Our crews join 24-fibre cables in wall boxes and patch panels, and need a stackable fibre splice tray to protect the joints and keep spare fibre for repairs.
The maker will be a plastics moulder, and one tray type must serve both single and stacked use.

1. Volume: 50,000 trays a year.
2. Each tray holds 24 fusion splices in our heat-shrink sleeves, 2.5 mm in diameter and 40 mm long.
3. It stores 1 m of spare 250 micron fibre on each side of every splice. No fibre in the tray may bend tighter than 30 mm radius.
4. A position on our mounting plates is 145 x 105 mm. The closed tray, with everything that sticks out, must stay inside it. The position behind one long side is kept empty, and an open cover may lie over it.
5. Each position has two tapped M3 holes, 42 mm apart along its length and centred.
6. Six stacked trays with a cover must stand no more than 70 mm off the plate. Any tray must be reachable without taking down those above it.
7. Cables may enter at any corner. Crews carry 2.5 mm nylon ties. A pull on a cable must not reach the splices.
8. The cover and the stacked trays open by hand, without tools, at no more than 25 N. With the plate level, the open cover stays attached and stays open without being held.
9. Mass: at most 60 g a tray with its cover, without cable or screws, since a whole stack hangs on the lowest tray.
10. Service from -20 to +70 °C, at up to 95 % humidity.
11. The maker can look after three moulds for this product. Assembly is by hand, with no gluing or welding.

---

**What the brief really loads**

The tray carries almost no weight. Its loads are fingers on the latch, sleeves being pushed in and levered out, and pulls on cables. Space is the harder problem: 24 sleeves and fibre that wants 30 mm bends must share a 105 mm width, and six trays must fit in 70 mm.

**Twenty-four sleeves in a 105 mm position**

A sleeve needs a lane of about 4.5 mm, including its divider. Side by side on one level, 24 lanes take 108 mm, more than the position's width. Two groups end to end take 84 mm of the 137 mm between the end walls. That leaves 27 mm at each end, too little for a 30 mm turn.

So I stack sleeves two high: six lanes, two levels, two holders. Each holder is 42 x 28.8 mm and they lie side by side, 15.2 mm apart. The mounting screws go in that middle strip, where a driver reaches them.

At the same clearance, a third level would add 2.5 mm to each tray and take the stack to 77.5 mm. With two levels the tallest finger ends 8.1 mm above the tray's underside. A pitch of 9.5 mm leaves 1.4 mm under the next tray.

**Gripping two levels separately**

Taking out an upper sleeve should not loosen the lower one. Each level therefore has its own fingers. Short ones press the lower sleeve against one side of the lane, and tall ones press the upper sleeve against the other. The tall stems are set back 0.4 mm low down, to clear the lower sleeve.

At the upper sleeve's centre the gap is 2.28 mm, so a 2.5 mm sleeve is squeezed by 0.22 mm. The throat above it is 1.95 mm, so the finger bends 0.55 mm as the sleeve passes. Strain is about 1.5 x 0.84 x 0.55 / 4.5² = 3.4 %. That is too much for repeated use in ABS but acceptable in polypropylene (PP), so the holders are separate PP pieces.

The short fingers fare worse. Their throat is 2.22 mm and they bend over only 1.8 mm, so the same sum gives 1.5 x 0.79 x 0.28 / 1.8² = 10 %. Rough as it is for so stubby a finger, that is too much for PP as well. They need both a slimmer stem and a smaller barb, as either alone would have to shrink to about a third.

**Keeping the coil open**

Fibre runs between the holders and the long walls and turns at the ends. The holder's side is 36.4 mm from the centreline and the wall's inner face 43.6 mm, so a half turn laid between them has a radius of 36 to 43 mm. A curved guide of 33 mm radius stands inside each turn.

One loop is about 0.35 m, so 1 m takes three turns. The 48 fibre ends make 144 strands, or 9 mm² at 0.25 mm square each. The narrowest channel is 6.5 x 6 mm, so about a quarter is filled.

Fourteen tabs, level with the wall tops, stop the fibre rising. Ribs under the cover could do that only while it is shut.

The inner lanes are the difficulty. Their centres lie 10.75 and 15.25 mm from the centreline. A fibre that turns from there to the far wall has a radius of (43.6 + 10.75) / 2 = 27 mm, or 29 mm from the second lane. Reaching 30 mm needs a body 101 mm wide, and hinge and latch add 11 mm, which breaks the 105 mm limit. Moving the holders outward instead would leave less than 1 mm for the coil at its narrowest. Doing both, with a body 93 mm wide and the holders 4.2 mm further out, gives 30 mm only to a fibre hard against the wall, and leaves the coil under 4 mm. The third lane, 19.75 mm from the centreline, falls short too where its fibre lies against the far holder: (36.4 + 19.75) / 2 = 28 mm. The shortfall therefore goes to the buyer as a question: may fibre from these three lanes, if it is rated for it, turn as tightly as (36.4 + 10.75) / 2 = 23.6 mm, where it lies against the far holder, or can a position be 115 mm wide? That would take a body 103 mm wide with the holders 6.5 mm further out, and even such a fibre would have (42.9 + 17.25) / 2 = 30 mm.

**One tray that is also a lid**

If every tray had its own lid, the pitch would be 12 mm and six would stand 3 + 6 x 12 = 75 mm high. Instead, each tray covers the one below, and a single lid closes the top. The height is 3 + 6 x 9.5 + 2.5 = 62.5 mm.

Lid and tray must then fit the same hinge and come off it. A moulded film hinge would tie one lid to one tray for good. I use outward pins, alike on lid and tray, in C-shaped seats on the rear wall. The pins are 2.4 mm across, with flats at 1.9 mm, and the mouth is 1.75 mm. At 45 degrees the flats snap through. Shut, upright or laid flat, the pin is 0.65 mm too wide to leave.

At the front, a hook under each tray drops 3 mm and laps a ledge on the tray below by 0.54 mm. It slopes both ways, so it pulls off by hand. The lowest tray needs 3 mm spacers to make room for its hook.

**A latch reached from above**

Closed, the tray is 101.1 mm wide, which leaves about 2 mm on each side of the position. A straight hook hanging from the lid would have its free end down in that gap, out of a finger's reach. So the latch is a U: one leg goes down, and the other comes back up to a lip at the lid's top.

Its barb laps the bar of a loop on the front wall by 0.5 mm, or by 0.34 mm if the lid has shifted until the inner leg meets the wall. That wall limits the shift, whatever play the hinge has.

**Fixing the holders without glue**

PP bonds poorly, and gluing is ruled out anyway. Each holder drops over two rigid clips and slides 0.9 mm, and a pawl on a tongue cut from the floor springs up into one of its eyes and bars the way back. The tongue is 1.5 mm thick, and 12.25 mm from root to pawl. Pressing the pawl down 0.6 mm strains it 1.5 x 1.5 x 0.6 / 12.25² = 0.9 %. At half that length the strain would be 3.6 %, too much for ABS.

**Materials and three moulds**

Base and lid are ABS. Polyamide would make tougher snaps, but it swells and softens in humid air. PP is less stiff for wide, thin plates. Floor and lid plate are 1.5 mm; at 2 mm they would add about 12 g and take the 50 g tray over its limit.

At 50,000 a year all three pieces are injection moulded. The two holders are identical, one turned half round, so three moulds suffice. Every tab and finger head has a window beneath it, through which mould steel forms its underside. The windows' sides slope 3 degrees so that the steel shuts cleanly. The base also needs side slides for its hinge seats and latch loop, and a lifter for its hook. The lid needs a side slide for its barb.

**Loose parts and assembly**

Two M3 x 12 screws and two 3 mm spacers are bought and packed loose. The screws pass through 3.4 mm holes in bosses 4.5 mm high, floor included.

1. Press each holder over its clips and slide it until the pawl clicks.
2. For a stack, snap the upper tray's pins in at 45 degrees and close its hook.
3. Snap the lid in at the same angle and try the latch.

**Check against the brief**

The model that follows still has the tight turns from the inner lanes and the overstrained short fingers. Its release waits for the buyer's answer on the turns, and for new short fingers, thicker tabs and wider bars at the holders' ends.

1. Volume: met in principle, with three moulds and snap assembly; about 200 trays a day.
2. 24 sleeves: met for room, 2 x 6 x 2. Grip: not met yet, as the short fingers are the most strained, at 10 %. Once they are redrawn, grip after repeated use is to be tested.
3. Spare fibre: met by the sum above. Bend radius: missed. The coil has 36 mm or more when laid loose, but turns from the two inner lanes have 27 and 29 mm at the wall, and as little as 23.6 mm against a holder, where those from the third lane have 28 mm. The coil must not be hauled tight around the guides' ends.
4. Position: met, 140 x 101.1 mm.
5. Holes: met, 42 mm apart.
6. Stack: met, 62.5 mm. Each tray above the lowest swings up like a page. An opened tray is a rest, not a work surface: high in a stack its seats may begin to yield at 3 to 5 N on the edge, an estimate to be tested. A resting hand can press harder, so if the test bears this out, the seats must be thicker or the tray propped.
7. Cable pull: to be tested. Two slots at each corner take a tie, which passes the pull to the floor by friction.
8. Opening force: to be tested. I estimate 7 to 9 N for the latch and 14 to 22 N for the stacking hook. Staying open: met on a level plate, where a single tray's lid lies back at about 186 degrees. On a stack of six it leans back to about 216 degrees, 9 degrees short of where its flats line up with the mouths again, so whether it stays attached there is to be tested. Short of upright it falls shut.
9. Mass: met, 50 g of the 60 g allowed.
10. Climate: to be tested.
11. Moulds and assembly: met, three moulds and no glue.

Two more weak spots follow from thin sections. The longest fibre tab reaches 4 x 15.5 / 1.56 = 40 MPa with 4 N on its tip, close to yield, so it must not be used as a handle. A holder must be held down while a sleeve is levered out, because the narrow bars at its ends are weak. Neither caution mends the part: thicker tabs and wider bars are still to be worked out before release.

design.py (build123d, millimetres) builds the pieces and their assembly, and ends with product, the parts list, where each made piece names the folder of its shop programs. Its other words: bodies: what moves as one, the first standing still; joins: how the copies of a body hold; joints: a tree, each at 0 in the pose drawn; after: joints that move first; holds_by: the pair that keeps a setting, or hand, or load; stops: copies that meet at the end of a range; order: each copy with the way it comes from, and how far; show: about six seconds of the product at work; stands: false if it is held, hung or bolted down; mounted: what a wall, door or bench holds; limbs: a latch, tab or flap that bends as part of its piece; yearly: how many are made in a year; spec: the ratings, loads, sizes and flows of such a product; turn: leaves its place by turning; tools: tool points with their payload.

FILE: design.py
"""Stackable fibre splice tray for 24 heat-shrink sleeves of 2.5 x 40."""
from math import cos, radians, sin, sqrt, tan

from build123d import *


# Tray
LENGTH, WIDTH, CORNER_R = 140, 90, 10
FLOOR, WALL = 1.5, 1.4
HEIGHT = 9.5  # to the wall tops, and the pitch of a stack
LONG_WALL, END_WALL = 96, 42
DRAFT, RIB_DRAFT = 1, 0.5
SHUT_OFF, WINDOW_MARGIN = 3, 0.5  # windows are wider than their tabs, for the draft of the cores
GUIDE_X, GUIDE_R, GUIDE_ANGLE = 23.5, 33, 37  # keeps the stored loop over R30; the turns out of the two inner lanes are R27 and R29 at the wall, and those out of the inner three R23.6 to R28 against a holder
VEE_TIP = 34
VEE = [(VEE_TIP, 1.8), (25.5, 4.4), (25, 3), (32.8, 0.6)]  # one arm of the crossover wall
BOSS_PITCH, BOSS_D, BOSS_TOP = 42, 6.5, 4.5
SCREW_HOLE = 3.4  # M3 clearance, ISO 273 medium
TIE_X, TIE_Y, TIE_PITCH = 63.5, 31.5, 8
TIE_SLOT = (5.5, 3.5)  # for 2.5 mm cable ties

# Fibre tabs: (length, width)
TAB_THICK, TAB_R = 1.2, 3
SIDE_TAB, SIDE_TAB_X = (15.5, 6.5), 35.5
END_TAB, END_TAB_Y = (12.5, 7.5), 17
GUIDE_TAB, GUIDE_TAB_ANGLE, GUIDE_TAB_ROOT = (11, 7), 30, 31.4
VEE_TAB = (8, 4.5)

# Hinge: its axis lies level with the wall tops
HINGE_Y, PIN_D, END_PLAY = 47.8, 2.4, 0.2
PIN_FLATS = 1.9  # the flats pass the mouth only with the lid at the mouth's angle; at other angles the pin is locked in
PIN_PLAY = 0.2  # the lid swings freely: it falls shut or, past upright, back
SEAT_X, SEAT_R = 44, 2.5
SEAT_SHIFT = 0.1  # the seat is thickest behind and under the pin, where it bends most
SEAT_TAPER = 2  # an opened tray's seats stop on the roots of the pins below, not on their tips
MOUTH, MOUTH_ANGLE, MOUTH_FLARE = 1.75, 45, 15  # the flats snap through
LUG_X, LUG_TAIL, LUG_R = 41, 1.4, 1.2
LID_ANGLE, LID_FULL = 71, 245  # once the tray is mounted, the lid lies on the enclosure's plate at about 186

# Lid, latch and stacking hook
LID_HEIGHT, LID_THICK, RIM, RIM_R = 2.5, 1.5, 1.4, 0.4
LATCH_W, LEG, LEG_GAP, LATCH_DROP = 10, 1.1, 1.7, 5.6
BEND_THICK = 1.2  # the U is thickest where it bends most
LATCH_PLAY = 0.1  # the front wall backs the inner leg, and so keeps the barb under the bar whatever the hinge's play
LIP_OUT, LIP_THICK, LIP_R = 1.7, 1, 0.3
BARB, BARB_RAMP, BARB_LAND = 0.7, 1.7, 0.3  # laps the loop's bar by 0.5
BARB_FALL = 0.4  # its catch slopes, since the barb rises as it draws back
PRESSED = 9  # degrees by which a finger bends the free leg to let it go
LOOP_W, LOOP_OUT, LOOP_BAR, LEDGE = 14, 5.7, 1.5, 1.5
LOOP_IN = 11  # the wall's opening is this wide too, not 14, so that the loop's arms stand on the wall
LOOP_ROOT = 3.5  # the loop's arms deepen toward the wall, to bear a finger
SWELL, SWELL_W, SWELL_RAMP = 0.7, 20, 5  # the walls thicken gently behind the loop and at the hinge seats
HOOK_DROP, HOOK_THICK, HOOK_BARB = 3, 1.4, 0.75  # laps the ledge of the tray below by 0.5

# Splice holder: six lanes, in each two sleeves of 2.5 x 40, one above the other
HOLDER_L, HOLDER_Y, HOLDER_FLOOR, HOLDER_H = 42, 22, 1, 6
LANES, LANE_PITCH, DIVIDER = 6, 4.5, 1.8
HOLDER_W = LANES * LANE_PITCH + DIVIDER
DIVIDER_X, DIVIDER_L, DIVIDER_H, SLIT = 9, 3.5, 5.5, 1
TALL_X, TALL_FOOT = 13.3, 1.1  # presses the upper sleeve against the far divider by 0.2
RELIEF, RELIEF_H = 0.4, 4.2  # the tall finger's stem stands clear of the lower sleeve
SHORT_X, SHORT_FOOT = 4.3, 0.8  # its barb presses the lower sleeve down and against the far divider
EYE_X, EYE = 17.6, (3.5, 5)

# Barbed fingers and clips: (width, thickness, barb, height to the barb)
HEAD, LEAD_IN, FINGER_WINDOW = 1.1, 0.55, 2
TALL = (3, 1.2, 0.3, 5.5)
SHORT = (3, 0.75, 0.45, 2.8)

# The holder slides under two rigid clips; a pawl on a tongue of the floor then rises into its eye
CLIP_PLAY, CLIP_SLIDE = 0.1, 0.9
CLIP_X, CLIP = 16.1, (1.5, 1.2, 0.8, FLOOR + HOLDER_FLOOR + CLIP_PLAY)
SHOULDER_H = 0.8  # each clip's shoulders fill the eye's width and keep its head between two lanes
TONGUE_ROOT, TONGUE_W, PAWL_L, PAWL_H = 31, 1.8, 0.9, 0.6

FRONT, REAR = -WIDTH / 2, WIDTH / 2
BEND_R = LEG + LEG_GAP / 2  # the bottom of the latch's U
BEND_Y = FRONT - LATCH_PLAY - BEND_R
TONGUE_TIP = CLIP_X + CLIP[1] + SLIT
LOW = (Align.CENTER, Align.CENTER, Align.MIN)
SIDES = (1, -1)


def both_ends(places):
    """The places, and the same turned half round about the middle."""
    return [Rot(0, 0, turn) * place for turn in (0, 180) for place in places]


# Each tab, finger and tongue starts at its place and points along that place's +x.
TABS = [
    (SIDE_TAB, both_ends([Pos(s * SIDE_TAB_X, FRONT + WALL) * Rot(0, 0, 90) for s in SIDES])),
    (END_TAB, both_ends([Pos(WALL - LENGTH / 2, s * END_TAB_Y) for s in SIDES])),
    (GUIDE_TAB, both_ends([Pos(-GUIDE_X, 0) * Rot(0, 0, s * GUIDE_TAB_ANGLE) * Pos(-GUIDE_TAB_ROOT, 0) for s in SIDES])),
    (VEE_TAB, both_ends([Pos(VEE_TIP, 0)])),
]
CLIPS = both_ends([Pos(x, -HOLDER_Y) * Rot(0, 0, 180) for x in (CLIP_X, CLIP_X - 2 * EYE_X)])
TONGUES = both_ends([Pos(TONGUE_TIP, -HOLDER_Y)])
LANE_EDGES = [(i - LANES / 2) * LANE_PITCH for i in range(LANES + 1)]
TALLS = [Pos(s * TALL_X, y + TALL_FOOT) * Rot(0, 0, 90) for s in SIDES for y in LANE_EDGES[:-1]]
SHORTS = [Pos(s * SHORT_X, y - SHORT_FOOT) * Rot(0, 0, -90) for s in SIDES for y in LANE_EDGES[1:]]
FINGERS = [(TALL, TALLS), (SHORT, SHORTS)]


def round_ended(start, end, width, radius):
    """A strip along x whose far corners are round."""
    with BuildSketch() as strip:
        with Locations((start, 0)):
            Rectangle(end - start, width, align=(Align.MIN, Align.CENTER))
        fillet(strip.vertices().group_by(Axis.X)[-1], min(radius, 0.4 * width))
    return strip.sketch


def guide_shape():
    """The curved guide wall, about its own centre."""
    spread = GUIDE_R * tan(radians(GUIDE_ANGLE))
    with BuildSketch() as guide:
        Circle(GUIDE_R)
        Circle(GUIDE_R - WALL, mode=Mode.SUBTRACT)
        Polygon((0, 0), (GUIDE_R, -spread), (GUIDE_R, spread), align=None, mode=Mode.INTERSECT)
    return guide.sketch


def tab(length, width):
    """A fibre tab, with the root that thickens the wall under it."""
    with BuildPart() as part:
        with BuildSketch(Plane.XY.offset(HEIGHT)):
            add(round_ended(-WALL / 2, length, width, TAB_R))
        extrude(amount=-TAB_THICK)
        Box(WALL, width, HEIGHT, align=LOW)
    return part.part


def tab_window(length, width):
    """The room under a tab, open through the floor."""
    outline = round_ended(0, length + WINDOW_MARGIN, width + 2 * WINDOW_MARGIN, TAB_R + WINDOW_MARGIN)
    with BuildPart() as part:
        extrude(outline, HEIGHT - TAB_THICK, taper=SHUT_OFF)
    return part.part


def finger(width, thick, barb, neck):
    """An upright barbed finger, before its window undercuts the head."""
    nose = barb + neck * (tan(radians(SHUT_OFF)) + tan(radians(RIB_DRAFT)))
    with BuildPart() as part:
        with BuildSketch(), Locations((-thick, 0)):
            Rectangle(thick + nose, width, align=(Align.MIN, Align.CENTER))
        extrude(amount=neck + HEAD, taper=RIB_DRAFT)
        chamfer(part.edges().group_by(Axis.Z)[-1].sort_by(Axis.X)[-1], LEAD_IN)
    return part.part


def finger_window(width, thick, barb, neck):
    """The room under a finger's head, open through the floor."""
    with BuildPart() as part:
        with BuildSketch():
            Rectangle(FINGER_WINDOW, width + 2 * WINDOW_MARGIN, align=(Align.MIN, Align.CENTER))
        extrude(amount=neck, taper=SHUT_OFF)
    return part.part


def placed(shape, kinds):
    """One shape for each size, at each of that size's places."""
    return [place * solid for size, places in kinds for solid in [shape(*size)] for place in places]


def base_windows():
    return placed(tab_window, TABS) + placed(finger_window, [(CLIP, CLIPS)])


def holder_windows():
    """The rooms under the barbs, and a lower one, set back, that relieves each tall finger's stem."""
    reliefs = ((*TALL[:3], RELIEF_H), [place * Pos(-RELIEF, 0) for place in TALLS])
    return placed(finger_window, [*FINGERS, reliefs])


def hinge_lugs(thick):
    """Two gusseted lugs with outward pins, alike on lid and base, so that either fits the seats."""
    out, tail = SEAT_X - END_PLAY, HINGE_Y + LUG_TAIL
    with BuildPart() as part:
        with BuildSketch():
            Polygon((LUG_X - (HINGE_Y - REAR), REAR), (out, REAR), (out, tail), (LUG_X, tail), (LUG_X, HINGE_Y), align=None)
        extrude(amount=thick)
        fillet(part.faces().sort_by(Axis.Y)[-1].edges().sort_by(Axis.Z)[-1], LUG_R)
        with BuildSketch(Plane.YZ.offset(LUG_X)), Locations((HINGE_Y, 0)):
            Circle(PIN_D / 2)
            Rectangle(PIN_D, PIN_FLATS, mode=Mode.INTERSECT)
        extrude(amount=LONG_WALL / 2 - LUG_X)
        mirror(about=Plane.YZ)
    return part.part


def hinge_seats():
    """Two C-shaped seats behind the ends of the rear wall, each with a flared mouth."""
    side = Plane((SEAT_X, HINGE_Y, HEIGHT), x_dir=(0, 1, 0), z_dir=(1, 0, 0))
    width, bore = LONG_WALL / 2 - SEAT_X, (PIN_D + PIN_PLAY) / 2
    lip, wide = sqrt(bore**2 - (MOUTH / 2) ** 2), MOUTH / 2 + SEAT_R * tan(radians(MOUTH_FLARE))
    with BuildPart() as part:
        with BuildSketch(side), Locations((SEAT_SHIFT, -SEAT_SHIFT)):
            Circle(SEAT_R)
            Rectangle(HINGE_Y - REAR + WALL / 2, SEAT_R, align=Align.MAX)
        extrude(amount=width, taper=SEAT_TAPER)
        with BuildSketch(side):
            Circle(bore)
            with Locations(Rot(0, 0, 180 - MOUTH_ANGLE)):
                Polygon((lip, -MOUTH / 2), (lip + SEAT_R, -wide), (lip + SEAT_R, wide), (lip, MOUTH / 2), align=None)
        extrude(amount=width, mode=Mode.SUBTRACT)
        mirror(about=Plane.YZ)
    return part.part


def latch_loop():
    """The loop on the front wall that the lid's latch snaps into."""
    root, tip = FRONT + WALL / 2, FRONT - LOOP_OUT
    with BuildPart() as part:
        with BuildSketch(Plane.YZ):
            Polygon((root, HEIGHT), (tip, HEIGHT), (tip, HEIGHT - LEDGE), (tip + LOOP_BAR, HEIGHT - LEDGE),
                    (FRONT, HEIGHT - LOOP_ROOT), (root, HEIGHT - LOOP_ROOT), align=None)
        extrude(amount=LOOP_W / 2, both=True)
        with Locations((0, tip + LOOP_BAR, 0)):
            Box(LOOP_IN, LOOP_OUT, HEIGHT, align=(Align.CENTER, Align.MIN, Align.MIN), mode=Mode.SUBTRACT)
    return part.part


def make_base():
    with BuildPart() as base:
        with BuildSketch():
            RectangleRounded(LENGTH, WIDTH, CORNER_R)
        extrude(amount=FLOOR)

        # Outer walls, fibre guides and crossover walls
        with BuildSketch(Plane.XY.offset(FLOOR)):
            with GridLocations(0, WIDTH - WALL, 1, 2):
                Rectangle(LONG_WALL, WALL)
            with GridLocations(LENGTH - WALL, 0, 2, 1):
                Rectangle(WALL, END_WALL)
            inside, half = FRONT + WALL, SWELL_W / 2
            Polygon((-half - SWELL_RAMP, inside), (half + SWELL_RAMP, inside), (half, inside + SWELL), (-half, inside + SWELL), align=None)
            inside, end = REAR - WALL, LONG_WALL / 2
            swell = Polygon((SEAT_X - SWELL_RAMP, inside), (SEAT_X, inside - SWELL), (end, inside - SWELL), (end, inside), align=None)
            mirror(swell, Plane.YZ)
            with PolarLocations(GUIDE_X, 2):
                add(guide_shape())
            with PolarLocations(0, 2):
                Polygon(*VEE, *[(x, -y) for x, y in reversed(VEE)], align=None)
        extrude(amount=HEIGHT - FLOOR, taper=DRAFT)

        # The clips' shoulders, and the pawls
        with Locations((0, 0, FLOOR)):
            with Locations(*CLIPS):
                Box(CLIP[1], EYE[1] - 2 * CLIP_PLAY, SHOULDER_H, align=(Align.MAX, Align.CENTER, Align.MIN))
            with Locations(*TONGUES):
                Box(PAWL_L, TONGUE_W, PAWL_H, align=(Align.MIN, Align.CENTER, Align.MIN))

        # Tabs and holder clips, each over its window
        add(placed(tab, TABS) + placed(finger, [(CLIP, CLIPS)]))
        add(base_windows(), mode=Mode.SUBTRACT)

        # Mounting bosses
        with BuildSketch(Plane.XY.offset(FLOOR)), GridLocations(BOSS_PITCH, 0, 2, 1):
            Circle(BOSS_D / 2)
        extrude(amount=BOSS_TOP - FLOOR, taper=DRAFT)
        with GridLocations(BOSS_PITCH, 0, 2, 1):
            Cone(SCREW_HOLE / 2, SCREW_HOLE / 2 + BOSS_TOP * tan(radians(DRAFT)), BOSS_TOP, align=LOW, mode=Mode.SUBTRACT)

        # Tie slots, and the slits that free the pawls' tongues
        with BuildSketch():
            with GridLocations(2 * TIE_X, 2 * TIE_Y, 2, 2), GridLocations(0, TIE_PITCH, 1, 2):
                Rectangle(*TIE_SLOT)
            with Locations(*TONGUES):
                Rectangle(SLIT, TONGUE_W + 2 * SLIT, align=(Align.MAX, Align.CENTER))
                with GridLocations(0, TONGUE_W + SLIT, 1, 2):
                    Rectangle(TONGUE_ROOT - TONGUE_TIP, SLIT, align=(Align.MIN, Align.CENTER))
        extrude(amount=FLOOR, mode=Mode.SUBTRACT)

        # The opening that leaves a ledge for the hook of the tray above
        with Locations((0, FRONT, FLOOR)):
            Box(LOOP_IN, 2 * (WALL + SWELL), HEIGHT - FLOOR - LEDGE, align=LOW, mode=Mode.SUBTRACT)

        # Stacking hook: sloped both ways, so that it pulls off by hand
        back = FRONT - LATCH_PLAY
        with BuildSketch(Plane.YZ):
            Polygon((FRONT, FLOOR), (back - HOOK_THICK, FLOOR), (back - HOOK_THICK, -HOOK_DROP), (back, -HOOK_DROP),
                    (back + HOOK_BARB, -LEDGE - HOOK_BARB + LATCH_PLAY), (back, -LEDGE + LATCH_PLAY), (back, 0), (FRONT, 0), align=None)
        extrude(amount=LATCH_W / 2, both=True)

        add([latch_loop(), hinge_seats(), hinge_lugs(FLOOR)])
    return base.part


def latch():
    """A U-spring whose free leg carries a barb and a finger lip."""
    lean = (LATCH_DROP + LID_HEIGHT) * tan(radians(RIB_DRAFT))
    face, catch = BEND_Y - BEND_R, -LEDGE - LATCH_PLAY
    point, hollow = catch - BARB_FALL, BEND_THICK - LEG - LATCH_DROP
    with BuildPart() as part:
        with BuildSketch(Plane.YZ):
            with Locations((BEND_Y, -LATCH_DROP)):
                Circle(BEND_R)
            Polygon((face, -LATCH_DROP), (BEND_Y + BEND_R, -LATCH_DROP), (FRONT - LATCH_PLAY + lean, 0), (FRONT, 0), (FRONT, LID_HEIGHT),
                    (face - LIP_OUT, LID_HEIGHT), (face - LIP_OUT, LID_HEIGHT - LIP_THICK), (face, LID_HEIGHT - LIP_THICK),
                    (face, catch), (face - BARB, point), (face - BARB, point - BARB_LAND), (face, point - BARB_LAND - BARB_RAMP), align=None)
            with Locations((BEND_Y, hollow)):
                Circle(LEG_GAP / 2, mode=Mode.SUBTRACT)
            Polygon((BEND_Y - LEG_GAP / 2, hollow), (BEND_Y + LEG_GAP / 2, hollow),
                    (BEND_Y + LEG_GAP / 2 + lean, LID_HEIGHT), (BEND_Y - LEG_GAP / 2 - lean, LID_HEIGHT), align=None, mode=Mode.SUBTRACT)
        extrude(amount=LATCH_W / 2, both=True)
        fillet(part.faces().sort_by(Axis.Y)[0].edges().filter_by(Axis.X), LIP_R)
    return part.part


def lid_recess():
    """The room inside the lid's rim."""
    with BuildPart() as part:
        with BuildSketch():
            RectangleRounded(LENGTH - 2 * RIM, WIDTH - 2 * RIM, CORNER_R - RIM)
        extrude(amount=LID_HEIGHT - LID_THICK, taper=SHUT_OFF)
        fillet(part.edges().group_by(Axis.Z)[-1], RIM_R)
    return part.part


def make_lid():
    with BuildPart() as lid:
        with BuildSketch():
            RectangleRounded(LENGTH, WIDTH, CORNER_R)
        extrude(amount=LID_HEIGHT)
        add(lid_recess(), mode=Mode.SUBTRACT)
        add([hinge_lugs(LID_HEIGHT), latch()])
    return lid.part


def make_holder():
    with BuildPart() as holder:
        Box(HOLDER_L, HOLDER_W, HOLDER_FLOOR, align=LOW)

        # Dividers
        with BuildSketch(Plane.XY.offset(HOLDER_FLOOR)), GridLocations(2 * DIVIDER_X, LANE_PITCH, 2, LANES - 1):
            Rectangle(DIVIDER_L, DIVIDER)
        extrude(amount=DIVIDER_H - HOLDER_FLOOR, taper=RIB_DRAFT)

        # Side walls, slit where a finger stands in their line
        with BuildSketch(Plane.XY.offset(HOLDER_FLOOR)):
            with GridLocations(0, LANES * LANE_PITCH, 1, 2):
                Rectangle(HOLDER_L, DIVIDER)
            with Locations((0, LANE_EDGES[0])), GridLocations(2 * TALL_X, 0, 2, 1):
                Rectangle(TALL[0] + 2 * SLIT, DIVIDER, mode=Mode.SUBTRACT)
            with Locations((0, LANE_EDGES[-1])), GridLocations(2 * SHORT_X, 0, 2, 1):
                Rectangle(SHORT[0] + 2 * SLIT, DIVIDER, mode=Mode.SUBTRACT)
        extrude(amount=HOLDER_H - HOLDER_FLOOR, taper=RIB_DRAFT)

        add(placed(finger, FINGERS))
        add(holder_windows(), mode=Mode.SUBTRACT)

        # Eyes for the base's clips
        with GridLocations(2 * EYE_X, 0, 2, 1):
            Box(*EYE, HOLDER_FLOOR, align=LOW, mode=Mode.SUBTRACT)
    return holder.part


HOLDER_Z = HOOK_DROP + FLOOR
HINGE = (0, HINGE_Y, HOOK_DROP + HEIGHT)
LID_PLACE = Location(HINGE, (-LID_ANGLE, 0, 0)) * Location((0, -HINGE_Y, 0))

if __name__ == "__main__":
    base, lid, holder = make_base(), make_lid(), make_holder()
    assembly = Compound(children=[
        Location((0, 0, HOOK_DROP)) * base,  # Base-1
        LID_PLACE * lid,  # Lid-1
        Location((0, -HOLDER_Y, HOLDER_Z)) * holder,  # Splice holder-1
        Location((0, HOLDER_Y, HOLDER_Z), (0, 0, 180)) * holder,  # Splice holder-2
    ])

product = {
    "name": "Stackable fibre splice tray, 24 fibres",
    "yearly": 50000,
    "pieces": {
        "Base": {"folder": "base", "material": "ABS", "finish": "#353538 plastic"},
        "Lid": {"folder": "lid", "material": "ABS", "finish": "#353538 plastic"},
        "Splice holder": {"folder": "splice_holder", "material": "PP", "finish": "#303032 plastic"},
    },
    "bodies": {"tray": ["Base-1"], "cover": ["Lid-1"]},
    "joins": [
        ["Splice holder-1", "Base-1", "snap"], ["Splice holder-2", "Base-1", "snap"],
        ["Lid-1", "Base-1", "snap"],  # the pins snap into the seats and turn there
    ],
    # The latch is pressed only to open the first two degrees; in closing, its ramp bends it
    "joints": [{"name": "lid", "type": "hinge", "on": "tray", "moves": "cover", "at": list(HINGE), "axis": [-1, 0, 0],
                "range": [-LID_ANGLE, LID_FULL - LID_ANGLE], "after": {"latch": PRESSED}, "holds_by": "posed"}],
    "limbs": [{"name": "latch", "of": "Lid-1", "box": [[-LOOP_W / 2, FRONT - LOOP_OUT - 1, -LATCH_DROP - BEND_R], [LOOP_W / 2, BEND_Y, LID_HEIGHT]],
               "at": list((LID_PLACE * Pos(0, BEND_Y, -LATCH_DROP - BEND_R + LEG / 2)).position), "axis": [-1, 0, 0], "range": [0, PRESSED]}],
    "stops": [{"joint": "lid", "at": end - LID_ANGLE, "between": ["Lid-1", "Base-1"]} for end in (0, LID_FULL)],
    "order": [
        {"put": ["Base-1"]},
        # Each holder is pressed flat over its clips and pawl, then slid toward the tongue until the pawl clicks in
        *[{"put": [f"Splice holder-{n}"], "path": [[-s * CLIP_SLIDE, 0, 0], [0, 0, 15]]} for n, s in enumerate(SIDES, 1)],
        # The lid goes in along the mouths, pins first, and is then swung up
        {"put": ["Lid-1"], "from": [0, -cos(radians(MOUTH_ANGLE)), sin(radians(MOUTH_ANGLE))], "travel": 20,
         "turn": {"at": list(HINGE), "axis": [1, 0, 0], "angle": LID_ANGLE - MOUTH_ANGLE}},
    ],
    "show": [
        {"move": {"lid": 6 - LID_ANGLE}, "seconds": 1.4},
        {"move": {"latch": PRESSED}, "seconds": 0.2},
        {"move": {"lid": -LID_ANGLE}, "seconds": 0.4},
        {"move": {"latch": 0}, "seconds": 0.6},
        {"move": {"latch": PRESSED}, "seconds": 0.6},
        {"move": {"lid": 6 - LID_ANGLE}, "seconds": 0.4},
        {"move": {"latch": 0}, "seconds": 0.2},
        {"move": {"lid": 135 - LID_ANGLE}, "seconds": 1.5},
        {"move": {"lid": 0}, "seconds": 0.8},
    ],
    "stands": False,
    "mounted": ["Base-1"],  # by two M3 screws, on spacers of 3 or more that clear the hook; both are packed loose
    # The two mounting screws free the tray; they are reached with the lid open
    "spec": {"size": [LENGTH, 100, None], "mates": [["Base-1", f"holes {BOSS_PITCH}"]], "grams": 50, "watts": 0,
             "swap": {"pull": [0, 0, 1], "grip": "Base-1", "tools": True}},
}
